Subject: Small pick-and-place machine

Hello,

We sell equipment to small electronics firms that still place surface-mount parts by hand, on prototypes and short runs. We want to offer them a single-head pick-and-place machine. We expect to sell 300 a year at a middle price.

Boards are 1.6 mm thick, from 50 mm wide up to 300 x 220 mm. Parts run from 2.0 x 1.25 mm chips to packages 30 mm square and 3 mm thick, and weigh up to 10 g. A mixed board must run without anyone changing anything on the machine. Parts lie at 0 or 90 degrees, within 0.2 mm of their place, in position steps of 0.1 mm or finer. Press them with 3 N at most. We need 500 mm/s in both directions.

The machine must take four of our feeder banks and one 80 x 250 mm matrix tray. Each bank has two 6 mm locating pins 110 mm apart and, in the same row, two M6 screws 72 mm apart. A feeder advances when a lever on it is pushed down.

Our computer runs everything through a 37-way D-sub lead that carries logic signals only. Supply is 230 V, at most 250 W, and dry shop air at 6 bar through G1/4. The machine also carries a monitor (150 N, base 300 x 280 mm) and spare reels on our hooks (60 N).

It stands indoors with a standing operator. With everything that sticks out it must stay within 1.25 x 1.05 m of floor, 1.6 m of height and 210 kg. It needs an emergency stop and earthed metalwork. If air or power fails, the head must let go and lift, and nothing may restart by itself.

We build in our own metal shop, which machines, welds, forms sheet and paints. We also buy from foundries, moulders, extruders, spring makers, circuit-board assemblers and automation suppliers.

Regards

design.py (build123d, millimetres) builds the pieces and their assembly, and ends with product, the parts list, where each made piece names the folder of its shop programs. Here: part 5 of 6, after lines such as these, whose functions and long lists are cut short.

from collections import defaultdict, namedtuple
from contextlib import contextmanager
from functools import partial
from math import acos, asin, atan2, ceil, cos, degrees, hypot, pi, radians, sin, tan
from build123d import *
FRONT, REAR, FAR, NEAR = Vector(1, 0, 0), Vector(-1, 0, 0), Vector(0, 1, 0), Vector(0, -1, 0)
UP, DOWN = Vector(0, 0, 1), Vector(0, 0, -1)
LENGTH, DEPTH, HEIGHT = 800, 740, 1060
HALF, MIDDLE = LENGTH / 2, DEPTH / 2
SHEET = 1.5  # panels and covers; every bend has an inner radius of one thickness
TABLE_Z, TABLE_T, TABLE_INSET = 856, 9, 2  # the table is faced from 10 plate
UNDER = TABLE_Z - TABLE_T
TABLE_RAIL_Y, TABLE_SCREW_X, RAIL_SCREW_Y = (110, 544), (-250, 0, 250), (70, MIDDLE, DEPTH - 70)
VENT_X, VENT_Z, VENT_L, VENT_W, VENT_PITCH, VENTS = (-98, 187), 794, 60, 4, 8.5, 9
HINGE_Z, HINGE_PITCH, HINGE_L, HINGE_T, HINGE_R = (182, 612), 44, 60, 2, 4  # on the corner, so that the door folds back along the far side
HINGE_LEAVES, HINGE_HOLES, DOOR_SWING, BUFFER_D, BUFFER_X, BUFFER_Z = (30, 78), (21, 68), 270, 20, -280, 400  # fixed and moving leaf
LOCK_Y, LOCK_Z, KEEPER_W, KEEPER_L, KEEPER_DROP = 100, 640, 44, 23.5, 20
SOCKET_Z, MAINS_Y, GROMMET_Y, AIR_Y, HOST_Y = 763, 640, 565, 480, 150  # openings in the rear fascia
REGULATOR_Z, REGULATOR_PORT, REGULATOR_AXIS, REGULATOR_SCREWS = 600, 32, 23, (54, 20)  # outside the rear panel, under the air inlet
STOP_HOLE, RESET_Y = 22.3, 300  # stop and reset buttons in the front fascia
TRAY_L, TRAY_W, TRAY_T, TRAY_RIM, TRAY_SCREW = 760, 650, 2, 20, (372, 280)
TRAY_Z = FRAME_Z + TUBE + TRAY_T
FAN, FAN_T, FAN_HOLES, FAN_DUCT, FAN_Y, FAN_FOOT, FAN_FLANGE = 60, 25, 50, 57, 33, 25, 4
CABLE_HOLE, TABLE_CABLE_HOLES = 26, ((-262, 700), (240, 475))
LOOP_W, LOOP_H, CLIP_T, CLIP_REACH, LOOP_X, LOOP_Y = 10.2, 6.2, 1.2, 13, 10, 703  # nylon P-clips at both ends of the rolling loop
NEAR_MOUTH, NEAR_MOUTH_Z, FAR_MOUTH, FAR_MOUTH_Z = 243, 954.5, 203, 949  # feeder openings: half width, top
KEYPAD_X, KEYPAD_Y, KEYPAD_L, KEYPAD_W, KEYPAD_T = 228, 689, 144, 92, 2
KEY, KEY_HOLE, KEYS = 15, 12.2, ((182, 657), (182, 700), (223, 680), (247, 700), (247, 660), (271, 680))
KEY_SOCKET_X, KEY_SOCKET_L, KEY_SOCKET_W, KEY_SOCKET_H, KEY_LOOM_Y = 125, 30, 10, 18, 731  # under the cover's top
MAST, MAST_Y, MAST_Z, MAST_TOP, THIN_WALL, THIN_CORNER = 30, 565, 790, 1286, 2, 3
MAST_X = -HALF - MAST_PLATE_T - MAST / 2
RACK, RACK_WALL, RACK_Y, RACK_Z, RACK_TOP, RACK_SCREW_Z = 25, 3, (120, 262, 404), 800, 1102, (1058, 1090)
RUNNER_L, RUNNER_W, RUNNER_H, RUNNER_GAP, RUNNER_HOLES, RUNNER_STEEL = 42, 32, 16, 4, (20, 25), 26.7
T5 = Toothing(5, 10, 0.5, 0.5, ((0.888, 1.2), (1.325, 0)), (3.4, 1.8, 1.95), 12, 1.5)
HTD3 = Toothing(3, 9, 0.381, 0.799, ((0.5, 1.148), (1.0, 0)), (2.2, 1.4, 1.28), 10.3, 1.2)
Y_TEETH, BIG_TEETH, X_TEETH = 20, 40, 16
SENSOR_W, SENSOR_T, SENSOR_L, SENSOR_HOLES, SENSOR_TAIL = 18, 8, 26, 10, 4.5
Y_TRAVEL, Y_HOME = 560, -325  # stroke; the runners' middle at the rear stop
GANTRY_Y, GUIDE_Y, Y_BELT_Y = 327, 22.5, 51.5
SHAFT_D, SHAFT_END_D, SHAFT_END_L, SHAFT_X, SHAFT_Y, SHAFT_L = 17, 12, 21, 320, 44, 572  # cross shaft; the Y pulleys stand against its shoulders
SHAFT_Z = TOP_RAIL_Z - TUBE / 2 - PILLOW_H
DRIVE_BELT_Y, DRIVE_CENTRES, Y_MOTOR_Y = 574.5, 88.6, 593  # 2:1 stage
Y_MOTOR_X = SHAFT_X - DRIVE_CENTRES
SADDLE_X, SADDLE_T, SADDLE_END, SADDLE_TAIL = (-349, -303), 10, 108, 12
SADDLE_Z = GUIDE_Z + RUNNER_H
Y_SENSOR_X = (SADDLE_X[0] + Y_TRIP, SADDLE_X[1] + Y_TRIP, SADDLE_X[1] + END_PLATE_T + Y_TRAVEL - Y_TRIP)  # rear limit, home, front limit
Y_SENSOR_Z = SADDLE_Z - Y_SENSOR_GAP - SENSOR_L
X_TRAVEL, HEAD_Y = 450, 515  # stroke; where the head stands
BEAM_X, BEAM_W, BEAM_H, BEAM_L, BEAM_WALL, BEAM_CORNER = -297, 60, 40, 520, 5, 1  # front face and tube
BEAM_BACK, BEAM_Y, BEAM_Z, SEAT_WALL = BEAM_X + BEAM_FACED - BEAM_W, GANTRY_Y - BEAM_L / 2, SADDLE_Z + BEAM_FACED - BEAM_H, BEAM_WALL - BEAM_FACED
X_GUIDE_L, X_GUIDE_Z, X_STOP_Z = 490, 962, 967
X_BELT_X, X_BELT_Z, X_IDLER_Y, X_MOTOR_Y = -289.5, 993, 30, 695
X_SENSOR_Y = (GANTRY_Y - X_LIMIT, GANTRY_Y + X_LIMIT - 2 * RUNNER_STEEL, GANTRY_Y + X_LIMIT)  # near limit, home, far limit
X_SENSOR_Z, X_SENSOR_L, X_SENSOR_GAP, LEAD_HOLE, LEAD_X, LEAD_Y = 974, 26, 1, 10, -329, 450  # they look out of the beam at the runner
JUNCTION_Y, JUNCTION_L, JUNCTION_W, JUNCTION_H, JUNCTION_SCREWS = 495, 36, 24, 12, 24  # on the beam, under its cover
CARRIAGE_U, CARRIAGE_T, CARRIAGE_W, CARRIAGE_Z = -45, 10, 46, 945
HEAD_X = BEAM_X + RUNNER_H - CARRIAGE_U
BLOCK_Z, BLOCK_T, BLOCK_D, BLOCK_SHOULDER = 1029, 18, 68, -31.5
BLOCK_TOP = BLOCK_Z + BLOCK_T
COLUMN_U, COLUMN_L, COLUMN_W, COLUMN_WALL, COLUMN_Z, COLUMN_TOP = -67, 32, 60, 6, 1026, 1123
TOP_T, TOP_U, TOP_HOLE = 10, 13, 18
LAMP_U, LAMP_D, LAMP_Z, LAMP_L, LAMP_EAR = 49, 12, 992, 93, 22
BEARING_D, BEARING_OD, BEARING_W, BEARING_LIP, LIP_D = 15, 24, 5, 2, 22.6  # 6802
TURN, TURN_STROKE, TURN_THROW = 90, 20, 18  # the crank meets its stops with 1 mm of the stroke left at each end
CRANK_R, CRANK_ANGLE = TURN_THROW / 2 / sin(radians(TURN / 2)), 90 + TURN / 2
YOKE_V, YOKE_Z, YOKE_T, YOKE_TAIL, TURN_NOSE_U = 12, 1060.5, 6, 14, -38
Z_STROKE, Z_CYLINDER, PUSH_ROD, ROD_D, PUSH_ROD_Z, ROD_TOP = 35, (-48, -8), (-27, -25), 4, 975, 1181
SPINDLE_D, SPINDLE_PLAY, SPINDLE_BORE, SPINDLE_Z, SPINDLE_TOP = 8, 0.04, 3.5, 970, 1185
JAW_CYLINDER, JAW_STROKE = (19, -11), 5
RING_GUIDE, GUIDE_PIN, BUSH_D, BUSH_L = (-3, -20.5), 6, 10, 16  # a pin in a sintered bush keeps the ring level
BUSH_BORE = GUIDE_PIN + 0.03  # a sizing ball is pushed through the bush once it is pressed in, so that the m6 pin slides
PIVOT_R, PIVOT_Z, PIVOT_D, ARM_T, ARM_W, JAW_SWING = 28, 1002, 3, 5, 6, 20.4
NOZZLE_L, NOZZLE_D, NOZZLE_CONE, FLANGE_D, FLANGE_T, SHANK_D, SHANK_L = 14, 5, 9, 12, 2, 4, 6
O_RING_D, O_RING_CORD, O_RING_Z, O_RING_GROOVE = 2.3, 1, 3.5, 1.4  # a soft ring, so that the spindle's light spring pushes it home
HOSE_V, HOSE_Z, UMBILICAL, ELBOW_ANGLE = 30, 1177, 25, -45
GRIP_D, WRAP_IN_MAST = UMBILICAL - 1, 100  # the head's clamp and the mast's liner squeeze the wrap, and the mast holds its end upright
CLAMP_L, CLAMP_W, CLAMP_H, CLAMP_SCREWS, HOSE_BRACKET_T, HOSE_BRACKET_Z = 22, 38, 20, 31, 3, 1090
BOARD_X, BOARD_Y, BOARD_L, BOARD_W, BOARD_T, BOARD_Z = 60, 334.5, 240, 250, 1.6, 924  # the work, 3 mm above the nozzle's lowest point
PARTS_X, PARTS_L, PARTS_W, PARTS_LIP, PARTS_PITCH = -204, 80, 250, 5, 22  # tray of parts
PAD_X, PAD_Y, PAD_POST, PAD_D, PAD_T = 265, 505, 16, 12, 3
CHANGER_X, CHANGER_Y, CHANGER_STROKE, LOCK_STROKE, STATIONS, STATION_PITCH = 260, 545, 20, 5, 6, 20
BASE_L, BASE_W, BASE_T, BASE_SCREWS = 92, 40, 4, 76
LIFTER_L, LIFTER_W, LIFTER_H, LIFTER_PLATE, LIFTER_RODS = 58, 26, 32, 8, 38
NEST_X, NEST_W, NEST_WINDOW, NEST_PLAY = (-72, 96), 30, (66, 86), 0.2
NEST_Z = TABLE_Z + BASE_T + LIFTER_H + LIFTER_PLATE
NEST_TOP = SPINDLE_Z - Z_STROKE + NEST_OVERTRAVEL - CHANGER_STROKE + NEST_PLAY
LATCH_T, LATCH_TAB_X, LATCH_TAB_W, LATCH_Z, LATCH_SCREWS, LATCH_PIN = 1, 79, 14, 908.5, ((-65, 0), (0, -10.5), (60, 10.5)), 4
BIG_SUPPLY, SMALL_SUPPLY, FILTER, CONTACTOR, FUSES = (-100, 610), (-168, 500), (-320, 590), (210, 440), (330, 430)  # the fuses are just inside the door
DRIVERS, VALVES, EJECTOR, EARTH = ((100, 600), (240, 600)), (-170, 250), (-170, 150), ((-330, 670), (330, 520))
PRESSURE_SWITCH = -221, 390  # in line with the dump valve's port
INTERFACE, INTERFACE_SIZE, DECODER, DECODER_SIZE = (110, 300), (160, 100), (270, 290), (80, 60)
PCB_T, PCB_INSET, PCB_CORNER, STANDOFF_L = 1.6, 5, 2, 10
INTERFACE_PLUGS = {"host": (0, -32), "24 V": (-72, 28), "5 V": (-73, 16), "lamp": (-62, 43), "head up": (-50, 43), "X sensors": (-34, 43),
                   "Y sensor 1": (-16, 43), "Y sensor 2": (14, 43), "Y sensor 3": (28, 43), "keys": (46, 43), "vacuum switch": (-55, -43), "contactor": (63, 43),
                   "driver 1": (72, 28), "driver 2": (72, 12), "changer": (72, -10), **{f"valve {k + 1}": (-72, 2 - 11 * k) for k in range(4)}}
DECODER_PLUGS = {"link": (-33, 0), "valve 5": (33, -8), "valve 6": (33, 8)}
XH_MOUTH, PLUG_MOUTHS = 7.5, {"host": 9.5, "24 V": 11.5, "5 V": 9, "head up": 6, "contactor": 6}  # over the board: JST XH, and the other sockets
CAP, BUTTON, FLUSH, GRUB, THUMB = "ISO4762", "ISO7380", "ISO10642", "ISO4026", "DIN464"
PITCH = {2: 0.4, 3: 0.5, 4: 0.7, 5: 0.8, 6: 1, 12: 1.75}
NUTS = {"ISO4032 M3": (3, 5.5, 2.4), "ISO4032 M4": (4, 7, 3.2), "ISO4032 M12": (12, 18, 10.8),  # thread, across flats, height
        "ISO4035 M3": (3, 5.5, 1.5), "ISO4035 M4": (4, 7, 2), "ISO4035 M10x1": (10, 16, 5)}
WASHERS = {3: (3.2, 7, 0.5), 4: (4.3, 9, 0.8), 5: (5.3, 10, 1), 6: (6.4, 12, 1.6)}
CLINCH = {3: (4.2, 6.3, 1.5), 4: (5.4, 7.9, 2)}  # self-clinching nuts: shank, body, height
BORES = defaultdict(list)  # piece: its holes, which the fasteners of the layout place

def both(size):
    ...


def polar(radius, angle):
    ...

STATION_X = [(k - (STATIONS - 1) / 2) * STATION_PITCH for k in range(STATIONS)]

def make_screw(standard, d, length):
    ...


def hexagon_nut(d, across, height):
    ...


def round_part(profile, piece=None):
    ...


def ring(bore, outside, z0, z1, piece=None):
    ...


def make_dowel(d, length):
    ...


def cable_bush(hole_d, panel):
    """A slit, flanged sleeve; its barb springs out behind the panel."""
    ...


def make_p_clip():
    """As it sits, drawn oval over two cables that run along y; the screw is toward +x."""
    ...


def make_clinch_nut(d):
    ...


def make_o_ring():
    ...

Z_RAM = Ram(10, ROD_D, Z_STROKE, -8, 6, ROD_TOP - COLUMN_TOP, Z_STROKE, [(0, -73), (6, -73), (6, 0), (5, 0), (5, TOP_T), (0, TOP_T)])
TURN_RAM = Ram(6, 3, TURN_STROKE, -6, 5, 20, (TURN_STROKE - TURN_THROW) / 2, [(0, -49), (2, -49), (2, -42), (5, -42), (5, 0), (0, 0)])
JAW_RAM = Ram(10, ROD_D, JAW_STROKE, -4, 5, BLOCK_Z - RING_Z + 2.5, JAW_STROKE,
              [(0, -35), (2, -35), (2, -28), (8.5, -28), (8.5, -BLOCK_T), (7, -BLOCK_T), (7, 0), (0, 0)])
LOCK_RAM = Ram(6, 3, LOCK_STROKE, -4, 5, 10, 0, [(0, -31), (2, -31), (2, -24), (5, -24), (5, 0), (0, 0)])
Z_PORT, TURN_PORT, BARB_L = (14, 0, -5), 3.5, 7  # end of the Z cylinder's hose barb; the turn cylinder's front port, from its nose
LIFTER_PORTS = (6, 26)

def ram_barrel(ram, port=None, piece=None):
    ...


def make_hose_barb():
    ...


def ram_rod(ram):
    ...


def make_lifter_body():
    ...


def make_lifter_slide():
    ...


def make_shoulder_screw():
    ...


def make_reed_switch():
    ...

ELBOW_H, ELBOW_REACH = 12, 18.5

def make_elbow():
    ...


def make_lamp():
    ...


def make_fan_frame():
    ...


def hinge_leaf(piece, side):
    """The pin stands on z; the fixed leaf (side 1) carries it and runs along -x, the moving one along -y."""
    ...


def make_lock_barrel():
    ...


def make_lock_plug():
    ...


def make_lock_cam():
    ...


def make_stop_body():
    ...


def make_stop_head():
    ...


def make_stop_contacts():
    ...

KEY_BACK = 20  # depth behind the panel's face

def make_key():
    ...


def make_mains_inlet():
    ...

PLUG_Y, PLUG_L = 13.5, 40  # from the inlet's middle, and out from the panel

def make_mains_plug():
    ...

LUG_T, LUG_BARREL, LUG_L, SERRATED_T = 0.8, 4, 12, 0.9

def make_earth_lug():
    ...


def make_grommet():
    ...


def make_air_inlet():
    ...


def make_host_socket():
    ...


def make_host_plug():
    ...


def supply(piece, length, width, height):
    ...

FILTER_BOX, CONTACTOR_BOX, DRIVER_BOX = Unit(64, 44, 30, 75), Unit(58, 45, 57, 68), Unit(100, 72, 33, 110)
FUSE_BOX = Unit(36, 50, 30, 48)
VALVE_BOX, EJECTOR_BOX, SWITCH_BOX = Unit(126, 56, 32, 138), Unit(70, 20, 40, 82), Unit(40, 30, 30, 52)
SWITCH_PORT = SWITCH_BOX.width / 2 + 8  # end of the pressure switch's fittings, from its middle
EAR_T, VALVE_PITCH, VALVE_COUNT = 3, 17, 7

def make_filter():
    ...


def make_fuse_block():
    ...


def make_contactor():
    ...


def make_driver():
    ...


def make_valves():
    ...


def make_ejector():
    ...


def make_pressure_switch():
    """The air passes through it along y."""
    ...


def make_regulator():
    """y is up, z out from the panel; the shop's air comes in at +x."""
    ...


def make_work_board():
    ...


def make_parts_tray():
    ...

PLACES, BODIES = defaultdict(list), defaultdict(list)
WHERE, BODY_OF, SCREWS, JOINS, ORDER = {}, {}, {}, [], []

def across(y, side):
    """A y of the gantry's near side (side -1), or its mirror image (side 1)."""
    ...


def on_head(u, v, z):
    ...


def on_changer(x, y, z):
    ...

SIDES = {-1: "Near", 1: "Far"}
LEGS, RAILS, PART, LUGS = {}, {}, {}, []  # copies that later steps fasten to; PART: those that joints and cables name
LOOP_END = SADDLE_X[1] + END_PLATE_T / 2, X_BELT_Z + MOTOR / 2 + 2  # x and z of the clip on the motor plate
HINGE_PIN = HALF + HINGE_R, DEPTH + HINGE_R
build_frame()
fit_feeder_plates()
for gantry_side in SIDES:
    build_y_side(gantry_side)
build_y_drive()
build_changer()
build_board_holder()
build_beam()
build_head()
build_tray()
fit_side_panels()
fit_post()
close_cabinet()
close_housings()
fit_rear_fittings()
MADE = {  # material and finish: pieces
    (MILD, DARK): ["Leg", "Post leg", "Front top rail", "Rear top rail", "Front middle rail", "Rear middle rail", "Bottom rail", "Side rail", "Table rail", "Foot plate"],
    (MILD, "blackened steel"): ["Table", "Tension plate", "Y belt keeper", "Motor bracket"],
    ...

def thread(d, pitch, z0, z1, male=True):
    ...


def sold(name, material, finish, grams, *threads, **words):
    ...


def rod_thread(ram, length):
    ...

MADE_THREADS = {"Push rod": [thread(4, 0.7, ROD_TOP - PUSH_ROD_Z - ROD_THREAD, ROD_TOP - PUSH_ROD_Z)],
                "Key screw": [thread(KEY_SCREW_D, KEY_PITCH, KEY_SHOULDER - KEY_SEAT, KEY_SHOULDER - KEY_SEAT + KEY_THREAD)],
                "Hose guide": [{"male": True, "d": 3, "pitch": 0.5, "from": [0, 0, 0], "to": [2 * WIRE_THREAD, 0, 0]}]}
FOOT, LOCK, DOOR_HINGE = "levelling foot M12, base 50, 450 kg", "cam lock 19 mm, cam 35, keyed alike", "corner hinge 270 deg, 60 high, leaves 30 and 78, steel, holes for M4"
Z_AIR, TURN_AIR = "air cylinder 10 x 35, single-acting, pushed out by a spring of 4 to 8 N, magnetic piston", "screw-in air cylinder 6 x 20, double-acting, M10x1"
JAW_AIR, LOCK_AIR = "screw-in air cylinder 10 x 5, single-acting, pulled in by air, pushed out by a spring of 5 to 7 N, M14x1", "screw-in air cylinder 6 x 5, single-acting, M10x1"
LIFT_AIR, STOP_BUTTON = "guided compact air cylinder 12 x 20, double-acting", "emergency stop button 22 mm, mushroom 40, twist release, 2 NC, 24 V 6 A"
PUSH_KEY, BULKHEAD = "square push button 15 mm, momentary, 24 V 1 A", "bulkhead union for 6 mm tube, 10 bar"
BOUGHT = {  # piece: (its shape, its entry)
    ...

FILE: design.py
    "Beam bush": (lambda: cable_bush(LEAD_HOLE, SEAT_WALL), sold("split snap bush for a 10 hole, panel 4.5", "pa6", "black plastic", 0.4, flexible=True)),
    "Cable clip": (make_p_clip, sold("nylon P-clip 8 mm, 10 wide", "pa6", "black plastic", 1)),
    "Guide bush": (lambda: ring(BUSH_BORE, BUSH_D, 0, BUSH_L), sold(f"sintered bronze bush 6 x 10 x 16, sized to {BUSH_BORE:g} after fitting", "sintered bronze", "bronze", 5.3)),
    "Hose barb": (make_hose_barb, sold("hose barb M3 for 4 mm tube", "brass", "nickel", 0.6, thread(3, 0.5, 0, -2))),
    "Door buffer": (lambda: round_part([(0, 0), (0, -2 * HINGE_R), (0.42 * BUFFER_D, -2 * HINGE_R), (BUFFER_D / 2, 0)]), {"bought": f"FOOT {BUFFER_D}x{2 * HINGE_R}"}),
    "O-ring": (make_o_ring, sold(f"O-ring {O_RING_D} x {O_RING_CORD}, NBR, 50 Shore A", "rubber NBR", "black rubber", 0.01)),
    "Z cylinder": (lambda: ram_barrel(Z_RAM, Z_PORT), sold(Z_AIR, "stainless steel", "stainless steel", 30, thread(10, 1, 0, TOP_T))),
    "Z cylinder rod": (lambda: ram_rod(Z_RAM), sold(Z_AIR, "stainless steel", "ground steel", 8, rod_thread(Z_RAM, 15))),
    "Turn cylinder": (lambda: ram_barrel(TURN_RAM, piece="Turn cylinder"), sold(TURN_AIR, "brass", "nickel", 18, thread(10, 1, -42, 0))),
    "Turn cylinder rod": (lambda: ram_rod(TURN_RAM), sold(TURN_AIR, "stainless steel", "ground steel", 3, rod_thread(TURN_RAM, 8))),
    "Jaw cylinder": (lambda: ram_barrel(JAW_RAM), sold(JAW_AIR, "brass", "nickel", 30, thread(14, 1, -BLOCK_T, 0))),
    "Jaw cylinder rod": (lambda: ram_rod(JAW_RAM), sold(JAW_AIR, "stainless steel", "ground steel", 5, rod_thread(JAW_RAM, 10))),
    "Lock cylinder": (lambda: ram_barrel(LOCK_RAM), sold(LOCK_AIR, "brass", "nickel", 11, thread(10, 1, -24, 0))),
    "Lock cylinder rod": (lambda: ram_rod(LOCK_RAM), sold(LOCK_AIR, "stainless steel", "ground steel", 2, rod_thread(LOCK_RAM, 7))),
    "Changer cylinder": (make_lifter_body, sold(LIFT_AIR, "aluminium", "aluminium", 120)),
    "Changer slide": (make_lifter_slide, sold(LIFT_AIR, "aluminium", "aluminium", 55)),
    "Shoulder screw": (make_shoulder_screw, sold("low-head shoulder screw 4 x 1.15, M3", "stainless steel", "stainless steel", 1, thread(3, 0.5, 0, -6))),
    "Reed switch": (make_reed_switch, sold("cylinder reed switch 24 V with band clip", "pbt", "black plastic", 4)),
    "Elbow": (make_elbow, sold("push-in elbow M5 to 4 mm tube, rotary", "brass", "nickel", 6, thread(5, 0.8, 0, -4))),
    "Lamp": (make_lamp, sold("focused spot lamp 24 V 1 W, 12 mm tube", "aluminium", "#1a2428 paint", 22)),
    "Fan": (make_fan_frame, sold("axial fan 60 x 25, 24 V 2 W", "pbt", "black plastic", 64)),
    "Hinge": (lambda: hinge_leaf("Hinge", 1), sold(DOOR_HINGE, "steel", "zinc steel", 40)),
    "Hinge leaf": (lambda: hinge_leaf("Hinge leaf", -1), sold(DOOR_HINGE, "steel", "zinc steel", 34)),
    "Lock barrel": (make_lock_barrel, sold(LOCK, "zinc", "chrome", 18, thread(19, 1, 0, -16))),
    "Lock plug": (make_lock_plug, sold(LOCK, "zinc", "chrome", 14)),
    "Lock cam": (make_lock_cam, sold(LOCK, "steel", "zinc steel", 11)),
    "Lock nut": (lambda: hexagon_nut(19, 22, 3), sold(LOCK, "steel", "zinc steel", 3, thread(19, 1, 0, 3, False))),
    **{f"Clinch nut M{d}": (partial(make_clinch_nut, d), {"bought": f"CLINCH M{d}"}) for d in CLINCH},
    "Standoff": (lambda: ring(3, 4.2, 0, STANDOFF_L), {"bought": f"STANDOFF M3x{STANDOFF_L}"}),
    "Stop button": (make_stop_body, sold(STOP_BUTTON, "pa6", "black plastic", 14, thread(22, 1.5, 0, -13))),
    "Stop button head": (make_stop_head, sold(STOP_BUTTON, "pa6", "red plastic", 14)),
    "Stop button nut": (lambda: ring(22, 29, 0, 6), sold(STOP_BUTTON, "pa6", "grey plastic", 4, thread(22, 1.5, 0, 6, False))),
    "Stop button contacts": (make_stop_contacts, sold(STOP_BUTTON, "pa6", "grey plastic", 28)),
    "Key": (make_key, sold(PUSH_KEY, "pc", "white plastic", 5, thread(12, 0.75, 0, -14))),
    "Key nut": (lambda: hexagon_nut(12, 14, 2.5), sold(PUSH_KEY, "brass", "nickel", 1, thread(12, 0.75, 0, 2.5, False))),
    "Mains inlet": (make_mains_inlet, sold("IEC C14 inlet with two-pole switch and fuse T3.15 A, 250 V, snap-in", "pa6", "black plastic", 28)),
    "Mains plug": (make_mains_plug, sold("IEC C13 plug of the mains cord, 250 V 10 A", "pvc", "grey plastic", 25)),
    "Fuse block": (make_fuse_block, sold("fuse block with three carriers 5 x 20: T6.3 A, T2 A and T1 A", "pa6", "grey plastic", 45)),
    "Earth stud": (lambda: ring(0, 4, 0, 16), {"bought": "STUD M4x16"}),
    "Earth lug": (make_earth_lug, sold("crimp ring terminal M4, uninsulated, 1.5-2.5 mm2", "copper", "tin", 0.7)),
    "Serrated washer": (lambda: ring(4.3, 8, 0, SERRATED_T), sold("serrated lock washer M4, DIN 6798 A", "spring steel", "zinc steel", 0.2)),
    "Grommet": (make_grommet, sold("rubber grommet 30 / 24, panel 1.5", "rubber", "black rubber", 3)),
    "Air inlet": (make_air_inlet, sold(BULKHEAD, "brass", "nickel", 35, thread(13, 1, 0, -22))),
    "Air inlet nut": (lambda: hexagon_nut(13, 17, 4), sold(BULKHEAD, "brass", "nickel", 4, thread(13, 1, 0, 4, False))),
    "Host socket": (make_host_socket, sold("D-sub socket DC-37 for ribbon cable", "pbt", "zinc steel", 15)),
    "Host plug": (make_host_plug, sold("D-sub plug DC-37 with hood", "abs", "grey plastic", 35)),
    "24 V supply": (lambda: supply("24 V supply", 215, 115, 30), sold("enclosed power supply 230 V to 24 V 200 W, with terminal cover (IP20)", "aluminium", "aluminium", 660)),
    "5 V supply": (lambda: supply("5 V supply", 78, 51, 28), sold("enclosed power supply 230 V to 5 V 25 W, with terminal cover (IP20)", "aluminium", "aluminium", 130)),
    "Mains filter": (make_filter, sold("mains filter 250 V 6 A, with finger-safe terminals (IP20)", "steel", "zinc steel", 110)),
    "Contactor": (make_contactor, sold("contactor, coil 24 V DC, 3 poles 9 A, a holding contact and a signal contact, with suppressor diode", "pa6", "grey plastic", 230)),
    "Stepper driver": (make_driver, sold("five-phase stepper driver 24 V 1.4 A a phase, step and direction inputs 5 V", "aluminium", "black paint", 250)),
    "Valve manifold": (make_valves, sold("manifold with a dump valve, four valves 3/2 and two 5/2, coils 24 V 1 W, with flow restrictors", "aluminium", "aluminium", 850)),
    "Ejector": (make_ejector, sold("vacuum ejector 0.7 mm with filter and vacuum switch 24 V", "pbt", "grey plastic", 110)),
    "Pressure switch": (make_pressure_switch, sold("in-line air pressure switch for 6 mm tube, opens at 4 bar, closes at 4.5 bar, 24 V 1 A", "pbt", "grey plastic", 60)),
    "Filter regulator": (make_regulator, sold("filter regulator G1/4 with gauge and wall bracket, set to 5 bar", "aluminium", "aluminium", 380)),
    "Work board": (make_work_board, sold("circuit board 240 x 250, being populated", "FR4", "green plastic", 180, prop=True)),
    "Parts tray": (make_parts_tray, sold("matrix tray of SO-14 chips", "ps", "black plastic", 110, prop=True)),
}
for nut_size, (nut_d, *nut_sizes) in NUTS.items():
    BOUGHT["Nut " + nut_size.split()[1] + " thin" * nut_size.startswith("ISO4035")] = partial(hexagon_nut, nut_d, *nut_sizes), {"bought": nut_size}
for washer_d, (washer_bore, washer_od, washer_t) in WASHERS.items():
    BOUGHT[f"Washer M{washer_d}"] = partial(ring, washer_bore, washer_od, 0, washer_t), {"bought": f"ISO7089 M{washer_d}"}
for dowel_size in [name.split()[1] for name in PLACES if name.startswith("Dowel")]:
    BOUGHT["Dowel " + dowel_size] = partial(make_dowel, *map(float, dowel_size.split("x"))), {"bought": "ISO2338 " + dowel_size}
for dowel_size in [name.split()[2] for name in PLACES if name.startswith("Hardened dowel")]:
    dowel_d, dowel_l = map(float, dowel_size.split("x"))
    BOUGHT["Hardened dowel " + dowel_size] = partial(make_dowel, dowel_d, dowel_l), sold(
        f"hardened dowel pin {dowel_d:g} m6 x {dowel_l:g}, steel, ISO 8734", "hardened steel, 60 HRC", "ground steel", round(dowel_d ** 2 * dowel_l / 162, 2))
for screw_name, (screw_kind, screw_d, screw_l) in SCREWS.items():
    screw_size = f"{screw_kind} M{screw_d}x{screw_l}"
    BOUGHT[screw_name] = partial(make_screw, screw_kind, screw_d, screw_l), (
        sold("knurled thumb screw " + screw_size, "steel", "zinc steel", screw_d ** 2 / 2, thread(screw_d, PITCH[screw_d], 0, -screw_l))
        if screw_kind == THUMB else {"bought": screw_size})


def folder(piece):
    return piece.lower().replace(" ", "_")


def copies(piece):
    shape = BOUGHT[piece][0]() if piece in BOUGHT else globals()["make_" + folder(piece)]()
    return [place * shape for place in PLACES[piece]]


def entry(piece):
    """A piece as the product lists it, with the threads that the layout gave it."""
    if piece in BOUGHT:
        listed = dict(BOUGHT[piece][1])
    else:
        material, finish = next(key for key, names in MADE.items() if piece in names)
        listed = {"folder": folder(piece), "material": material, "finish": finish, "threads": MADE_THREADS.get(piece, [])}
    tapped = [{"male": False, "d": b.d, "pitch": b.pitch, "from": b.at, "to": Vector(b.at) + Vector(b.along) * b.full} for b in BORES[piece] if b.kind == "tapped"]
    threads = listed.pop("threads", []) + tapped
    return {**listed, "threads": threads} if threads else listed


# ================================================================ motion
def joint(name, kind, on, moves, at, axis, limits=None, **words):
    return {"name": name, "type": kind, "on": on, "moves": moves, "at": at, "axis": axis, **({"range": limits} if limits else {}), **words}


X_RANGE = [GANTRY_Y + y - HEAD_Y for y in both(X_TRAVEL)]
Y_WHEELS = [(side, f"{name.lower()} {wheel}") for side, name in SIDES.items() for wheel in ("rear idler", "front idler", "roller")]
CRANK_PIN_AT = on_head(0, 0, YOKE_Z) + polar(CRANK_R, CRANK_ANGLE)
JOINTS = [
    joint("Y", "slide", "frame", "beam", (Y_HOME, GUIDE_Y, SADDLE_Z), FRONT, [0, Y_TRAVEL]),
    joint("X", "slide", "beam", "head", on_head(CARRIAGE_U, 0, X_GUIDE_Z), FAR, X_RANGE),
    joint("Z", "slide", "head", "lift", on_head(*Z_CYLINDER, COLUMN_TOP), UP, [-Z_STROKE, 0]),
    joint("turn", "hinge", "head", "sleeve", on_head(0, 0, BLOCK_TOP - BEARING_W), DOWN, [0, TURN]),
    joint("yoke", "slide", "head", "yoke", on_head(TURN_NOSE_U, YOKE_V, YOKE_Z), FRONT, [0, TURN_THROW]),
    joint("spindle", "slide", "sleeve", "spindle", on_head(0, 0, BLOCK_Z), UP, [-Z_STROKE, 0]),
    joint("jaws", "slide", "head", "jaw ring", on_head(*JAW_CYLINDER, BLOCK_Z), UP, [0, JAW_STROKE]),
    *[joint(f"jaw {k + 1}", "hinge", "sleeve", f"jaw {k + 1}", on_head(0, 0, PIVOT_Z) + polar(PIVOT_R, 90 * k), polar(1, 90 * k + 90), [0, JAW_SWING]) for k in range(4)],
    joint("changer lift", "slide", "frame", "rack", on_changer(0, 0, NEST_Z - LIFTER_PLATE), UP, [0, CHANGER_STROKE]),
    joint("changer lock", "slide", "rack", "lock plate", on_changer(NEST_WINDOW[1], 0, LATCH_Z), REAR, [0, LOCK_STROKE]),
    joint("cross shaft", "hinge", "frame", "cross shaft", (SHAFT_X, TABLE_RAIL_Y[0], SHAFT_Z), NEAR),
    joint("Y motor", "hinge", "frame", "Y motor", (Y_MOTOR_X, Y_MOTOR_Y, SHAFT_Z), NEAR),
    *[joint(name, "hinge", "frame", name, PART[name + " axis"], NEAR) for _, name in Y_WHEELS],
    joint("X motor", "hinge", "beam", "X motor", (SADDLE_X[1], X_MOTOR_Y, X_BELT_Z), FRONT),
    joint("X idler", "hinge", "beam", "X idler", PART["X idler axis"], FRONT),
    joint("door lock", "hinge", "door", "door lock", (HALF, LOCK_Y, LOCK_Z), FRONT, [0, 90], holds_by=["Lock plug-1", "Lock barrel-1"]),
    joint("door", "hinge", "frame", "door", (*HINGE_PIN, HINGE_Z[0]), UP, [0, DOOR_SWING], after={"door lock": 90}, holds_by="hand"),
]
COUPLES = [
    {"follows": "cross shaft", "drive": "Y", "ratio": 360 / (Y_TEETH * T5.pitch), "between": [PART[-1, "pulley"], PART[-1, "jaw"]], "belt": PART[-1, "belt"]},
    {"follows": "Y motor", "drive": "cross shaft", "between": [PART["Y", "pulley"], PART["big pulley"]], "belt": "Drive belt-1"},
    *[{"follows": name, "drive": "cross shaft", "between": [PART[name], PART[side, "pulley"]], "belt": PART[side, "belt"], "crossed": "roller" in name}
      for side, name in Y_WHEELS if name != "far rear idler"],
    {"follows": "far rear idler", "drive": "Y", "ratio": 360 / (Y_TEETH * T5.pitch), "between": [PART["far rear idler"], PART[1, "jaw"]], "belt": PART[1, "belt"]},
    {"follows": "X motor", "drive": "X", "ratio": 360 / (X_TEETH * HTD3.pitch), "between": [PART["X", "pulley"], "X belt jaw-1"], "belt": "X belt-1"},
    {"follows": "X idler", "drive": "X motor", "between": [PART["X idler"], PART["X", "pulley"]], "belt": "X belt-1"},
]
# The steppers' peak is their holding torque; at full speed they give half. The air cylinders work at 5 bar, in their weaker direction
# if they are double-acting. Z, jaws and lock have their air stroke listed; springs bring them back
DRIVES = [
    {"joint": "Y", "by": [PART["Y", "case"], PART["Y", "rotor"]], "rated": 100, "peak": 190, "speed": 500},
    {"joint": "X", "by": [PART["X", "case"], PART["X", "rotor"]], "rated": 50, "peak": 100, "speed": 500},
    {"joint": "Z", "by": ["Z cylinder-1", "Z cylinder rod-1"], "rated": 25, "peak": 25, "speed": 200},
    {"joint": "turn", "by": ["Turn cylinder-1", "Turn cylinder rod-1"], "rated": 0.09, "peak": 0.09, "speed": 450},
    {"joint": "jaws", "by": ["Jaw cylinder-1", "Jaw cylinder rod-1"], "rated": 26, "peak": 26, "speed": 50},
    {"joint": "changer lift", "by": ["Changer cylinder-1", "Changer slide-1"], "rated": 42, "peak": 42, "speed": 100},
    {"joint": "changer lock", "by": ["Lock cylinder-1", "Lock cylinder rod-1"], "rated": 10, "peak": 10, "speed": 50},
]


def travel_to(x, y, seconds, **also):
    return {"move": {"Y": x - HEAD_X, "X": y - HEAD_Y, **also}, "seconds": seconds}


def dip(z, seconds=0.2):
    """Down until the nozzle's tip is at z; the overtravel, which the spindle's spring takes up, is left out"""
    return [{"move": {"Z": to}, "seconds": seconds} for to in (z + NOZZLE_L - SPINDLE_Z, 0)]

SHOW = [
    travel_to(CHANGER_X + STATION_X[0], CHANGER_Y, 1.0),
    {"move": {"changer lift": CHANGER_STROKE, "changer lock": LOCK_STROKE}, "seconds": 0.25}, *dip(NEST_TOP - NEST_PLAY + CHANGER_STROKE - NOZZLE_L),
    {"move": {"changer lift": 0, "changer lock": 0}, "seconds": 0.25},
    travel_to(PAD_X, PAD_Y, 0.3), *dip(BOARD_Z),  # prove it on the test pad
    travel_to(PARTS_X, BOARD_Y - 3 * PARTS_PITCH, 1.0), *dip(BOARD_Z),  # pick a part
    {"move": {"jaws": JAW_STROKE}, "seconds": 0.25},  # centre it, and turn it on the way
    travel_to(BOARD_X + 60, BOARD_Y - 80, 0.8, turn=TURN),
    {"move": {"jaws": 0}, "seconds": 0.2}, *dip(BOARD_Z),  # place it
    travel_to(HEAD_X, HEAD_Y, 0.9, turn=0),
]

# ================================================================ cables and hoses
# Mains 230 V: inlet with switch and T3.15 A fuse -> filter -> both supplies. Earth goes from the inlet to studs on the rear fascia and
#   the tray, and on to the door; the frame, the other panels and the housings are bonded through screws on unpainted seats.
# 24 V, 8.8 A (24 V supply), through the fuse block: T6.3 A, contactor, both stepper drivers (2.5 A each) and the air dump valve;
#   T2 A, the interface board for six valves, the lamp and the sensors (0.4 A); T1 A, the fans and the contactor's coil.
# 5 V, 5 A (5 V supply), through a 1 A fuse on the interface board: the logic of both boards, and the drivers' inputs (0.06 A).
# Y motor: driver 1, five cores under the table. X motor: driver 2, five cores through the table and a rolling loop of chain-grade cable,
#   which lies in a trough in the far housing. Both motors, the X sensors' junction and the keypad have plugs.
# Three Y sensors, three X sensors, the head-up reed switch, the vacuum switch and six keys: inputs of the interface board.
# Lamp, and the Z, turn, jaw and vacuum valves: the interface board's Darlington array. Changer valves: the changer board.
# On the boards, plugs that are alike have the same pin-out: 24 V comes in by a JST VH, 5 V by a Micro-Fit, the reed switch and the
#   contactor's signal by JST PH of two and three poles; valves, lamp, sensors, keys and drivers have JST XH.
# Stop button, pressure switch and reset key: in the contactor's coil circuit, so that a stop or a loss of shop air cuts both drivers
#   and dumps the air. No brakes, no encoders.
#   The contactor's signal contact goes to the interface board, where a stop clears a latch that shuts off steps, valves and changer.
#   The reset key only brings back power and air; the computer reads the latch, and sets it again when the operator starts a homing run.
# Air, 5 bar: filter regulator on the rear panel -> inlet -> pressure switch -> dump valve and manifold -> cylinders and ejector. Air shuts the jaws and
#   lowers the spindle; without it the jaws open and the spindle rises.
# Leads that share a sheath are drawn as one cable, and the ties that gather them inside the cabinet are left out
def cable(d, finish, *points):
    """Points are (x, y, z), or (x, y, z), heading; a body's name sets the body of those that follow."""
    body, spots = "frame", []
    for point in points:
        if isinstance(point, str):
            body = point
        elif isinstance(point, list):
            spots.append([body, Vector(point[0]), Vector(point[1]).normalized()])
        else:
            spots.append([body, Vector(point), None])
    for before, spot, after in zip(spots[:1] + spots, spots, spots[1:] + spots[-1:]):
        spot[2] = spot[2] or sum(((b[1] - a[1]).normalized() for a, b in ((before, spot), (spot, after)) if a is not b), Vector()).normalized()
    return {"d": d, "finish": finish, "through": spots}


def on_tray(unit, dx, dy, height):
    return Vector(unit[0] + dx, unit[1] + dy, TRAY_Z + height)


def jumper(d, finish, start, end, rise=30):
    """A lead that arches from one terminal down on to another."""
    top = (start + end) / 2
    return cable(d, finish, [start, UP], (top.X, top.Y, max(start.Z, end.Z) + rise), [end, DOWN])


def plug(name):
    board, spot = (INTERFACE, INTERFACE_PLUGS[name]) if name in INTERFACE_PLUGS else (DECODER, DECODER_PLUGS[name])
    return on_tray(board, *spot, STANDOFF_L - TRAY_T + PCB_T + PLUG_MOUTHS.get(name, XH_MOUTH))  # the socket's mouth


def big_terminal(dy):
    return on_tray(BIG_SUPPLY, -100, dy, 15)


def small_terminal(dy):
    return on_tray(SMALL_SUPPLY, -32, dy, 14)


def contactor_terminal(dx, side):
    return on_tray(CONTACTOR, dx, side * 18, 42)


def driver_terminal(k, dx):
    return on_tray(DRIVERS[k], dx, -DRIVER_BOX.width / 2 - 4, 22)


def fuse_terminal(k, side):
    return on_tray(FUSES, 12 * (k - 1), side * 20, FUSE_BOX.height)


def valve(k, port=0):
    """The coil's plug, or the port at that height, of valve k: dump, Z, turn, jaws, vacuum, changer lift, changer lock."""
    x = (k - (VALVE_COUNT - 1) / 2) * VALVE_PITCH
    return on_tray(VALVES, x, VALVE_BOX.width / 2 + 8, port) if port else on_tray(VALVES, x, -30, VALVE_BOX.height + 26)


def valve_hose(k, port=8):
    return [valve(k, port), FAR], [valve(k, port) + (0, 42 - port, 60), UP]


GREY, BLACK, BLUE, RED = "grey plastic", "black rubber", "#8098b8 plastic", "red plastic"
PAIR = (-2, RED), (2, BLACK)  # two single leads side by side
ARCH = [(-430, 556, 1332), (-468, 545, 1377), (-504, 530, 1411), (-538, 515, 1426), (-575, 500, 1406), (-605, 485, 1357), (-632, 475, 1283), (-645, 470, 1208),
        "head", (-642, 470, 1143), (-603, 475, 1102), (-541, 485, 1089), (-470, 500, 1101), (-395, 520, 1126), (-350, 537, 1156)]
KEY_LOOM_Z = HEIGHT + KEYPAD_T - KEY_BACK + 3
HOSE_CLAMP = on_head(COLUMN_U - HOSE_BRACKET_T, HOSE_V, HOSE_Z)


def up_the_mast(k, d, finish, start, *end):
    """Line k of the seven in the umbilical: from the tray through the grommet, up the mast and over the arch to the head."""
    a, b, _ = polar(6.5 * (k < 6), 60 * k)
    shift, mast = Vector(0, a, b), Vector(MAST_X + b, MAST_Y + a, 0)
    grommet = Vector(-HALF, GROMMET_Y, SOCKET_Z) + shift
    return cable(d, finish, *start, [grommet + (80, 0, -90), UP], [grommet + FRONT * 35, REAR], [grommet + FRONT * 5, REAR],
                 [mast + UP * (MAST_Z + 2), UP], [mast + UP * MAST_TOP, UP], *[p if p == "head" else Vector(p) + shift for p in ARCH],
                 [HOSE_CLAMP + shift, FRONT], [HOSE_CLAMP + shift + FRONT * (CLAMP_L + 4), FRONT], *end)


def through_table(k, dx, dy):
    x, y = TABLE_CABLE_HOLES[k]
    return [(x + dx, y + dy, UNDER - 10), UP], [(x + dx, y + dy, TABLE_Z + 5), UP]


def rolling_loop(dy):
    """From the far housing's cable hole to a clip at mid-travel, and back over the top to the clip on the beam. Between the clips it is
    450 long, for half the travel and a half turn of 37 radius; it is drawn without that slack"""
    y, low, high = LOOP_Y + dy, FAR_MOUTH_Z + SHEET + CLIP_T + LOOP_H / 2, LOOP_END[1] + CLIP_T + LOOP_H / 2
    return (*through_table(0, 0, y - TABLE_CABLE_HOLES[0][1]), [(-215, y, low), FRONT], [(LOOP_X + 10, y, low), FRONT],
            "beam", [(LOOP_END[0] + 10, y, high), REAR], [(LOOP_END[0] - 8, y, high), REAR])


def up_the_back(dx):
    """Round the far bin and chute, to the far housing's cable hole."""
    x = TABLE_CABLE_HOLES[0][0] + dx
    return (x + 60, 555, 500), [(x - 6, 600, 580), (0, 1, 1)], [(x - 6, 680, 720), UP]


def earth_wire(start, *way):
    return cable(3, "#9cb830 plastic", start, *way)


def into(lug):
    return [lug[0], -lug[1]]


CABLES = [
    # the umbilical's spiral wrap, and what runs in it
    cable(UMBILICAL, BLUE, *[[(MAST_X, MAST_Y, z), UP] for z in (MAST_TOP - WRAP_IN_MAST, MAST_TOP)], *ARCH,
          [HOSE_CLAMP, FRONT], [HOSE_CLAMP + FRONT * (HOSE_BRACKET_T + CLAMP_L), FRONT]),
    up_the_mast(2, 4, BLACK, ([on_tray(EJECTOR, 12, 0, EJECTOR_BOX.height + 22), UP], (-220, 300, 420)),
                on_head(-10, 25, 1192), on_head(28, 22, 1196), on_head(55, 2, 1196), on_head(58, -24, 1195), on_head(40, -33, 1193),  # slack for stroke and turn
                "spindle", [on_head(0, 0, SPINDLE_TOP + ELBOW_H) + polar(ELBOW_REACH, ELBOW_ANGLE), -polar(1, ELBOW_ANGLE)]),
    up_the_mast(4, 4, BLACK, valve_hose(1), on_head(-14, 36, 1150), on_head(-10, 35, 1118), on_head(-14, 8, 1108), [on_head(*Z_CYLINDER, COLUMN_TOP) + Z_PORT, REAR]),
    up_the_mast(5, 4, BLACK, valve_hose(2), on_head(-24, 40, 1150), on_head(-40, 40, 1086), on_head(-92, 36, 1078), on_head(-104, 22, 1064),
                [on_head(TURN_NOSE_U + TURN_RAM.outline[0][1], YOKE_V, YOKE_Z), FRONT]),
    up_the_mast(6, 4, BLACK, valve_hose(2, 22), on_head(-22, 35, 1150), on_head(-22, 35, 1118), on_head(-26, 18, 1102),
                [on_head(TURN_NOSE_U - TURN_PORT, YOKE_V, YOKE_Z + 5 + BARB_L), DOWN]),
    up_the_mast(3, 4, BLACK, valve_hose(3), on_head(6, 24, 1165), on_head(22, 12, 1130), [on_head(*JAW_CYLINDER, BLOCK_Z - JAW_RAM.outline[0][1]), DOWN]),
    up_the_mast(1, 3, BLACK, ([plug("lamp"), UP], (-60, 420, 400)), on_head(6, 30, 1186), on_head(36, 14, 1152), [on_head(LAMP_U, 0, LAMP_Z + LAMP_L), DOWN]),
    up_the_mast(0, 2.5, BLACK, ([plug("head up"), UP], (-50, 430, 410)), on_head(-4, 38, 1150), on_head(10, 34, 1105), on_head(14, -8, 1098), on_head(-14, -19, 1100),
                [on_head(Z_CYLINDER[0] + 2.5, Z_CYLINDER[1] - 8.5, COLUMN_TOP - 20), REAR]),
    # motors, sensors and keys
    cable(6, GREY, [driver_terminal(0, 25), UP], (170, 550, 480), [(PART["Y", "socket"].X, 590, 690), UP], [PART["Y", "socket"], FAR]),
    cable(6, GREY, [driver_terminal(1, 25), UP], (100, 560, 440), *up_the_back(0), *rolling_loop(2), [PART["X", "socket"], REAR]),
    cable(4, GREY, [plug("X sensors"), UP], (0, 500, 440), *up_the_back(6), *rolling_loop(-3), [(LEAD_X, 675, 1030), NEAR], [(LEAD_X, 625, 999.5), NEAR],
          [(LEAD_X, 545, 999.5), NEAR], [(LEAD_X, JUNCTION_Y + JUNCTION_L / 2, SADDLE_Z + JUNCTION_H / 2), NEAR]),
    *[cable(3, BLACK, "beam", [(LEAD_X + 3 * shift.X, JUNCTION_Y - JUNCTION_L / 2, SADDLE_Z + JUNCTION_H * 3 / 4), NEAR], [shift + (LEAD_X, LEAD_Y, SADDLE_Z), DOWN],
            [shift + (LEAD_X, LEAD_Y, X_SENSOR_Z), DOWN], [shift + (LEAD_X - 5, LEAD_Y + 11 * way.Y, X_SENSOR_Z - 11), way],
            [(LEAD_X - 10, y - 12 * way.Y, X_SENSOR_Z - 4), way], [(BEAM_X + RUNNER_GAP - X_SENSOR_GAP - X_SENSOR_L, y, X_SENSOR_Z), FRONT])
      for y, way, shift in zip(X_SENSOR_Y, (NEAR, FAR, FAR), (polar(2, angle) for angle in (-90, 30, 150)))],
    *[cable(3, BLACK, [plug(f"Y sensor {k + 1}"), UP], (10 + 10 * k, 510, 440), *up_the_back(-4 - 4 * k), *through_table(0, 4 * k - 4, -6),
            *([[(-215, 661, FAR_MOUTH_Z + 4), FRONT], [(205, 661, FAR_MOUTH_Z + 4), FRONT], (x - 10, 658, FAR_MOUTH_Z - 6)] if x > 0 else [(x + 8, 665, 920)]),
            [(x, across(SHEET, 1) + SENSOR_T / 2, Y_SENSOR_Z), UP]) for k, x in enumerate(Y_SENSOR_X)],
    cable(4, GREY, [plug("keys"), UP], (40, 520, 440), *up_the_back(-17), *through_table(0, -7, 2), [(-272, KEY_LOOM_Y, 930), UP], [(-240, KEY_LOOM_Y, KEY_LOOM_Z), FRONT],
          [(KEY_SOCKET_X - KEY_SOCKET_L / 2, KEY_LOOM_Y, KEY_LOOM_Z), FRONT]),
    cable(4, GREY, *[[(x, KEY_LOOM_Y, KEY_LOOM_Z), FRONT] for x in (KEY_SOCKET_X + KEY_SOCKET_L / 2, max(KEYS)[0] - 28)]),
    *[cable(1.5, colour, [(x - 28, KEY_LOOM_Y, KEY_LOOM_Z), FRONT], [(x - 14 + d / 2, KEY_LOOM_Y - 14, KEY_LOOM_Z), NEAR],
            [(x - 14 + d / 2, y + 10, KEY_LOOM_Z), NEAR], [(x - 4, y + d / 2, KEY_LOOM_Z), FRONT]) for x, y in KEYS for d, colour in PAIR],
    # changer and air
    *[cable(4, BLACK, *valve_hose(5, port), (100 - 6 * k, 420, 600), *through_table(1, -4, 3 - 6 * k), (247, 505, TABLE_Z + BASE_T + z + 4),
            [on_changer(0, -LIFTER_W / 2 - 6, TABLE_Z + BASE_T + z), FAR]) for k, (port, z) in enumerate(zip((8, 22), LIFTER_PORTS))],
    cable(4, BLACK, *valve_hose(6), (110, 420, 600), *through_table(1, 4, 0), (300, 480, 895), (385, 510, 905), "rack", (396, 535, LATCH_Z),
          [on_changer(NEST_WINDOW[1] - 1 - LOCK_RAM.outline[0][1], 0, LATCH_Z), REAR]),
    cable(6, BLUE, [(-HALF - REGULATOR_AXIS, AIR_Y + REGULATOR_PORT, REGULATOR_Z), FAR], [(-HALF - 30, AIR_Y + 62, REGULATOR_Z + 35), UP],
          [(-HALF - 42, AIR_Y + 6, SOCKET_Z - 32), UP], [(-HALF - 12, AIR_Y, SOCKET_Z), FRONT]),
    cable(6, BLUE, [(-HALF + 22, AIR_Y, SOCKET_Z), FRONT], [(-340, AIR_Y - 10, 720), DOWN], (-300, 527, 300), (-235, 472, 160),
          [on_tray(PRESSURE_SWITCH, 0, SWITCH_PORT, 8), NEAR]),
    cable(6, BLUE, [on_tray(PRESSURE_SWITCH, 0, -SWITCH_PORT, 8), NEAR], [valve(0, 8), NEAR]),
    jumper(2.5, GREY, on_tray(PRESSURE_SWITCH, 0, 0, SWITCH_BOX.height), contactor_terminal(-27, 1)),
    cable(4, BLACK, *valve_hose(4), (-110, 230, 230), [on_tray(EJECTOR, EJECTOR_BOX.length / 2, 0, 25), REAR]),
    # mains and direct current
    cable(7, GREY, [(-HALF + 24, MAINS_Y, SOCKET_Z), FRONT], [(-338, MAINS_Y, 720), DOWN], [on_tray(FILTER, -22, 0, FILTER_BOX.height), DOWN]),
    earth_wire([(-HALF + 24, MAINS_Y + 12, SOCKET_Z), FRONT], [(-335, MAINS_Y + 20, 720), DOWN], [on_tray(EARTH[0], 45, 0, 40), DOWN], into(LUGS[0])),
    earth_wire([(-HALF + 24, MAINS_Y + 12, SOCKET_Z), FRONT], [(-366, MAINS_Y + 12, 745), DOWN], into(LUGS[3])),
    earth_wire(LUGS[1], [(330, 580, 220), UP], [(335, 600, 360), UP], [(360, 600, 395), FRONT], "door", [(385, 600, 350), DOWN], into(LUGS[2])),
    jumper(6, GREY, on_tray(FILTER, 22, 0, FILTER_BOX.height), big_terminal(40)),
    jumper(6, GREY, on_tray(FILTER, 22, -12, FILTER_BOX.height), small_terminal(14)),
    jumper(5, RED, big_terminal(-20), fuse_terminal(1, 1), 110),
    jumper(5, RED, fuse_terminal(2, -1), contactor_terminal(-15, 1), 50),
    *[jumper(5, RED, contactor_terminal(15 * k, -1), driver_terminal(k, -28), 70) for k in range(2)],
    jumper(3, RED, contactor_terminal(-15, -1), valve(0), 90),
    jumper(4, RED, fuse_terminal(1, -1), plug("24 V"), 95),
    jumper(3, RED, fuse_terminal(0, -1), contactor_terminal(-23, 1), 40),
    jumper(4, RED, small_terminal(-14), plug("5 V"), 85),
    *[cable(2, colour, [fuse_terminal(0, -1) + (d, 0, 0), UP], (x - 40, 300 + d, 520), [(x - 50, 75 + d, 740), UP], (x - 50, 45 + d, 785),
            [(x - FAN / 2, FAN_Y - FAN_T / 2 + d, VENT_Z), FRONT])
      for x in VENT_X for d, colour in PAIR],
    cable(5, GREY, [contactor_terminal(15, 1), UP], (260, MIDDLE + 30, 560), [(HALF - 47, MIDDLE, SOCKET_Z), FRONT]),
    *[cable(2, colour, [contactor_terminal(2 * d, 1), UP], (240, RESET_Y + 30 - d, 560), (340, RESET_Y - d, SOCKET_Z - 12), [(HALF - KEY_BACK, RESET_Y - d, SOCKET_Z), FRONT])
      for d, colour in PAIR],
    # signals
    cable(8, GREY, [(-HALF + 12, HOST_Y, SOCKET_Z), FRONT], [(-330, HOST_Y, 700), DOWN], (-20, 200, 330), [plug("host"), DOWN]),
    *[jumper(4, GREY, plug(f"driver {k + 1}"), driver_terminal(k, 0), 75) for k in range(2)],
    *[jumper(2.5, GREY, plug(f"valve {k + 1}"), valve(k + 1), 40 + 4 * k) for k in range(4)],
    jumper(3, GREY, plug("vacuum switch"), on_tray(EJECTOR, 24, 0, EJECTOR_BOX.height + 22)),
    jumper(4, GREY, plug("changer"), plug("link")),
    jumper(3, GREY, plug("contactor"), contactor_terminal(-23, -1)),
    *[jumper(2.5, GREY, plug(f"valve {k + 5}"), valve(k + 5), 90 + 5 * k) for k in range(2)],
    # the lead to the computer and the mains cord, hanging at the rear
    cable(9, GREY, [(-HALF - 42, HOST_Y, SOCKET_Z), REAR], [(-480, HOST_Y, 728), DOWN], (-465, HOST_Y, 588), (-473, HOST_Y, 479)),
    cable(8, GREY, [(-HALF - PLUG_L, MAINS_Y + PLUG_Y, SOCKET_Z), REAR], [(-472, 630, 700), DOWN], (-480, 400, 560), (-495, 220, 530), (-496, 120, 548), (-482, 110, 650),
          (-467, 110, 733), (-448, 116, 793), (-HALF - RACK, RACK_Y[0], RACK_Z + 6)),
]

if __name__ == "__main__":
    assembly = Compound(children=[
        *copies("Leg"),  # Leg
        *copies("Rear top rail"),  # Rear top rail
        *copies("Rear middle rail"),  # Rear middle rail
        *copies("Bottom rail"),  # Bottom rail
        *copies("Table rail"),  # Table rail
        *copies("Front top rail"),  # Front top rail
        *copies("Front middle rail"),  # Front middle rail
        *copies("Post leg"),  # Post leg
        *copies("Side rail"),  # Side rail
        *copies("Foot plate"),  # Foot plate
        *copies("Table"),  # Table
        *copies("Feeder plate"),  # Feeder plate
        *copies("Pier"),  # Pier
        *copies("Near support"),  # Near support
        *copies("Near liner"),  # Near liner
        *copies("Y stop"),  # Y stop
        *copies("Idler post"),  # Idler post
        *copies("Tension plate"),  # Tension plate
        *copies("Far liner"),  # Far liner
        *copies("Cable trough"),  # Cable trough
        *copies("Far support"),  # Far support
        *copies("Cross shaft"),  # Cross shaft
        *copies("Motor bracket"),  # Motor bracket
        *copies("Changer base"),  # Changer base
        *copies("Nozzle rack"),  # Nozzle rack
        *copies("Fine nozzle"),  # Fine nozzle
        *copies("Medium nozzle"),  # Medium nozzle
        *copies("Large nozzle"),  # Large nozzle
        *copies("Lock plate"),  # Lock plate
        *copies("Test post"),  # Test post
        *copies("Test pad"),  # Test pad
        *copies("Board rail"),  # Board rail
        *copies("Datum rail"),  # Datum rail
        *copies("Board stop"),  # Board stop
        *copies("Board clamp"),  # Board clamp
        *copies("Tray stand"),  # Tray stand
        *copies("Beam"),  # Beam
        *copies("Near saddle"),  # Near saddle
        *copies("Far saddle"),  # Far saddle
        *copies("Stop"),  # Stop
        *copies("Motor plate"),  # Motor plate
        *copies("Idler plate"),  # Idler plate
        *copies("Y belt jaw"),  # Y belt jaw
        *copies("Y belt keeper"),  # Y belt keeper
        *copies("X belt jaw"),  # X belt jaw
        *copies("X belt keeper"),  # X belt keeper
        *copies("Carriage plate"),  # Carriage plate
        *copies("Beam cover"),  # Beam cover
        *copies("Bearing block"),  # Bearing block
        *copies("Bearing spacer"),  # Bearing spacer
        *copies("Sleeve"),  # Sleeve
        *copies("Spindle"),  # Spindle
        *copies("Crank"),  # Crank
        *copies("Key screw"),  # Key screw
        *copies("Ring spring"),  # Ring spring
        *copies("Jaw ring"),  # Jaw ring
        *copies("Jaw carrier"),  # Jaw carrier
        *copies("Jaw arm"),  # Jaw arm
        *copies("Broad tip"),  # Broad tip
        *copies("Blade tip"),  # Blade tip
        *copies("Jaw spring"),  # Jaw spring
        *copies("Yoke"),  # Yoke
        *copies("Head column"),  # Head column
        *copies("Top plate"),  # Top plate
        *copies("Push rod"),  # Push rod
        *copies("Spindle spring"),  # Spindle spring
        *copies("Lift plate"),  # Lift plate
        *copies("Hose bracket"),  # Hose bracket
        *copies("Hose clamp"),  # Hose clamp
        *copies("Hose guide"),  # Hose guide
        *copies("Tray"),  # Tray
        *copies("Interface board"),  # Interface board
        *copies("Changer board"),  # Changer board
        *copies("Fan bracket"),  # Fan bracket
        *copies("Near panel"),  # Near panel
        *copies("Chute"),  # Chute
        *copies("Chute hood"),  # Chute hood
        *copies("Bin shelf"),  # Bin shelf
        *copies("Near apron"),  # Near apron
        *copies("Far panel"),  # Far panel
        *copies("Far apron"),  # Far apron
        *copies("Post"),  # Post
        *copies("Post cradle"),  # Post cradle
        *copies("Shelf"),  # Shelf
        *copies("Front fascia"),  # Front fascia
        *copies("Kick plate"),  # Kick plate
        *copies("Door keeper"),  # Door keeper
        *copies("Door"),  # Door
        *copies("Rear fascia"),  # Rear fascia
        *copies("Rear panel"),  # Rear panel
        *copies("Near rear end"),  # Near rear end
        *copies("Near rear cheek"),  # Near rear cheek
        *copies("Tab"),  # Tab
        *copies("Near front end"),  # Near front end
        *copies("Near front cheek"),  # Near front cheek
        *copies("Near cover"),  # Near cover
        *copies("Far rear end"),  # Far rear end
        *copies("Far rear cheek"),  # Far rear cheek
        *copies("Far front end"),  # Far front end
        *copies("Far front cheek"),  # Far front cheek
        *copies("Far cover"),  # Far cover
        *copies("Keypad panel"),  # Keypad panel
        *copies("Mast plate"),  # Mast plate
        *copies("Mast"),  # Mast
        *copies("Rack upright"),  # Rack upright
        *copies("Reel bar"),  # Reel bar
        *copies("Rack hanger"),  # Rack hanger
        *copies("Foot stud"),  # Foot stud
        *copies("Foot base"),  # Foot base
        *copies("Table bush"),  # Table bush
        *copies("Tie mount"),  # Tie mount
        *copies("Y rail"),  # Y rail
        *copies("Y runner"),  # Y runner
        *copies("Bumper stud"),  # Bumper stud
        *copies("Bumper"),  # Bumper
        *copies("Y idler stud"),  # Y idler stud
        *copies("Y idler"),  # Y idler
        *copies("Tension roller stud"),  # Tension roller stud
        *copies("Tension roller"),  # Tension roller
        *copies("Cable clip"),  # Cable clip
        *copies("Pillow block"),  # Pillow block
        *copies("Pillow insert"),  # Pillow insert
        *copies("Big pulley"),  # Big pulley
        *copies("Y pulley"),  # Y pulley
        *copies("Y motor"),  # Y motor
        *copies("Y motor rotor"),  # Y motor rotor
        *copies("Y motor pulley"),  # Y motor pulley
        *copies("Drive belt"),  # Drive belt
        *copies("Proximity sensor"),  # Proximity sensor
        *copies("Changer cylinder"),  # Changer cylinder
        *copies("Changer slide"),  # Changer slide
        *copies("O-ring"),  # O-ring
        *copies("Shoulder screw"),  # Shoulder screw
        *copies("Lock cylinder"),  # Lock cylinder
        *copies("Lock cylinder rod"),  # Lock cylinder rod
        *copies("Work board"),  # Work board
        *copies("Parts tray"),  # Parts tray
        *copies("X rail"),  # X rail
        *copies("X runner"),  # X runner
        *copies("Barrel sensor"),  # Barrel sensor
        *copies("Barrel sensor nut"),  # Barrel sensor nut
        *copies("Beam bush"),  # Beam bush
        *copies("Sensor junction"),  # Sensor junction
        *copies("X motor"),  # X motor
        *copies("X motor rotor"),  # X motor rotor
        *copies("X pulley"),  # X pulley
        *copies("X idler stud"),  # X idler stud
        *copies("X idler"),  # X idler
        *copies("Y belt"),  # Y belt
        *copies("X belt"),  # X belt
        *copies("Bearing outer"),  # Bearing outer
        *copies("Bearing inner"),  # Bearing inner
        *copies("Circlip"),  # Circlip
        *copies("Guide bush"),  # Guide bush
        *copies("Jaw cylinder"),  # Jaw cylinder
        *copies("Jaw cylinder rod"),  # Jaw cylinder rod
        *copies("Thrust washer"),  # Thrust washer
        *copies("Cone screw"),  # Cone screw
        *copies("Spring anchor"),  # Spring anchor
        *copies("Lamp"),  # Lamp
        *copies("Turn cylinder"),  # Turn cylinder
        *copies("Turn cylinder rod"),  # Turn cylinder rod
        *copies("Hose barb"),  # Hose barb
        *copies("Z cylinder"),  # Z cylinder
        *copies("Z cylinder rod"),  # Z cylinder rod
        *copies("Reed switch"),  # Reed switch
        *copies("Collar"),  # Collar
        *copies("Elbow"),  # Elbow
        *copies("Standoff"),  # Standoff
        *copies("24 V supply"),  # 24 V supply
        *copies("5 V supply"),  # 5 V supply
        *copies("Mains filter"),  # Mains filter
        *copies("Fuse block"),  # Fuse block
        *copies("Contactor"),  # Contactor
        *copies("Stepper driver"),  # Stepper driver
        *copies("Valve manifold"),  # Valve manifold
        *copies("Ejector"),  # Ejector
        *copies("Pressure switch"),  # Pressure switch
        *copies("Earth stud"),  # Earth stud
        *copies("Serrated washer"),  # Serrated washer
        *copies("Earth lug"),  # Earth lug
        *copies("Fan"),  # Fan
        *copies("Tape bin"),  # Tape bin
        *copies("Tube plug"),  # Tube plug
        *copies("Stop button"),  # Stop button
        *copies("Stop button head"),  # Stop button head
        *copies("Stop button nut"),  # Stop button nut
        *copies("Stop button contacts"),  # Stop button contacts
        *copies("Key"),  # Key
        *copies("Key nut"),  # Key nut
        *copies("Door buffer"),  # Door buffer
        *copies("Hinge"),  # Hinge
        *copies("Hinge leaf"),  # Hinge leaf
        *copies("Lock barrel"),  # Lock barrel
        *copies("Lock plug"),  # Lock plug
        *copies("Lock nut"),  # Lock nut
        *copies("Lock cam"),  # Lock cam
        *copies("Mains inlet"),  # Mains inlet
        *copies("Grommet"),  # Grommet
        *copies("Air inlet"),  # Air inlet
        *copies("Air inlet nut"),  # Air inlet nut
        *copies("Host socket"),  # Host socket
        *copies("Host plug"),  # Host plug
        *copies("Mains plug"),  # Mains plug
        *copies("Filter regulator"),  # Filter regulator
        *copies("Keypad socket"),  # Keypad socket
        *copies("Mast liner"),  # Mast liner
        *copies("Button screw M3x4"),  # Button screw M3x4
        *copies("Button screw M3x5"),  # Button screw M3x5
        *copies("Button screw M3x6"),  # Button screw M3x6
        *copies("Button screw M3x8"),  # Button screw M3x8
        *copies("Button screw M3x12"),  # Button screw M3x12
        *copies("Button screw M3x16"),  # Button screw M3x16
        *copies("Button screw M4x6"),  # Button screw M4x6
        *copies("Button screw M4x8"),  # Button screw M4x8
        *copies("Button screw M4x10"),  # Button screw M4x10
        *copies("Button screw M4x30"),  # Button screw M4x30
        *copies("Cap screw M2x5"),  # Cap screw M2x5
        *copies("Cap screw M3x10"),  # Cap screw M3x10
        *copies("Cap screw M3x12"),  # Cap screw M3x12
        *copies("Cap screw M3x30"),  # Cap screw M3x30
        *copies("Cap screw M3x45"),  # Cap screw M3x45
        *copies("Cap screw M4x10"),  # Cap screw M4x10
        *copies("Cap screw M4x14"),  # Cap screw M4x14
        *copies("Cap screw M4x20"),  # Cap screw M4x20
        *copies("Cap screw M4x22"),  # Cap screw M4x22
        *copies("Cap screw M4x35"),  # Cap screw M4x35
        *copies("Cap screw M5x10"),  # Cap screw M5x10
        *copies("Cap screw M5x12"),  # Cap screw M5x12
        *copies("Cap screw M5x16"),  # Cap screw M5x16
        *copies("Cap screw M6x12"),  # Cap screw M6x12
        *copies("Cap screw M6x20"),  # Cap screw M6x20
        *copies("Clinch nut M3"),  # Clinch nut M3
        *copies("Clinch nut M4"),  # Clinch nut M4
        *copies("Countersunk screw M3x8"),  # Countersunk screw M3x8
        *copies("Countersunk screw M4x10"),  # Countersunk screw M4x10
        *copies("Countersunk screw M4x20"),  # Countersunk screw M4x20
        *copies("Countersunk screw M5x16"),  # Countersunk screw M5x16
        *copies("Countersunk screw M6x25"),  # Countersunk screw M6x25
        *copies("Dowel 4x10"),  # Dowel 4x10
        *copies("Dowel 6x16"),  # Dowel 6x16
        *copies("Hardened dowel 3x16"),  # Hardened dowel 3x16
        *copies("Hardened dowel 4x14"),  # Hardened dowel 4x14
        *copies("Hardened dowel 6x40"),  # Hardened dowel 6x40
        *copies("Nut M3"),  # Nut M3
        *copies("Nut M3 thin"),  # Nut M3 thin
        *copies("Nut M4"),  # Nut M4
        *copies("Nut M4 thin"),  # Nut M4 thin
        *copies("Nut M10x1 thin"),  # Nut M10x1 thin
        *copies("Nut M12"),  # Nut M12
        *copies("Set screw M3x4"),  # Set screw M3x4
        *copies("Set screw M4x4"),  # Set screw M4x4
        *copies("Set screw M4x6"),  # Set screw M4x6
        *copies("Thumb screw M3x8"),  # Thumb screw M3x8
        *copies("Thumb screw M4x16"),  # Thumb screw M4x16
        *copies("Washer M3"),  # Washer M3
        *copies("Washer M4"),  # Washer M4
        *copies("Washer M5"),  # Washer M5
        *copies("Washer M6"),  # Washer M6
    ])
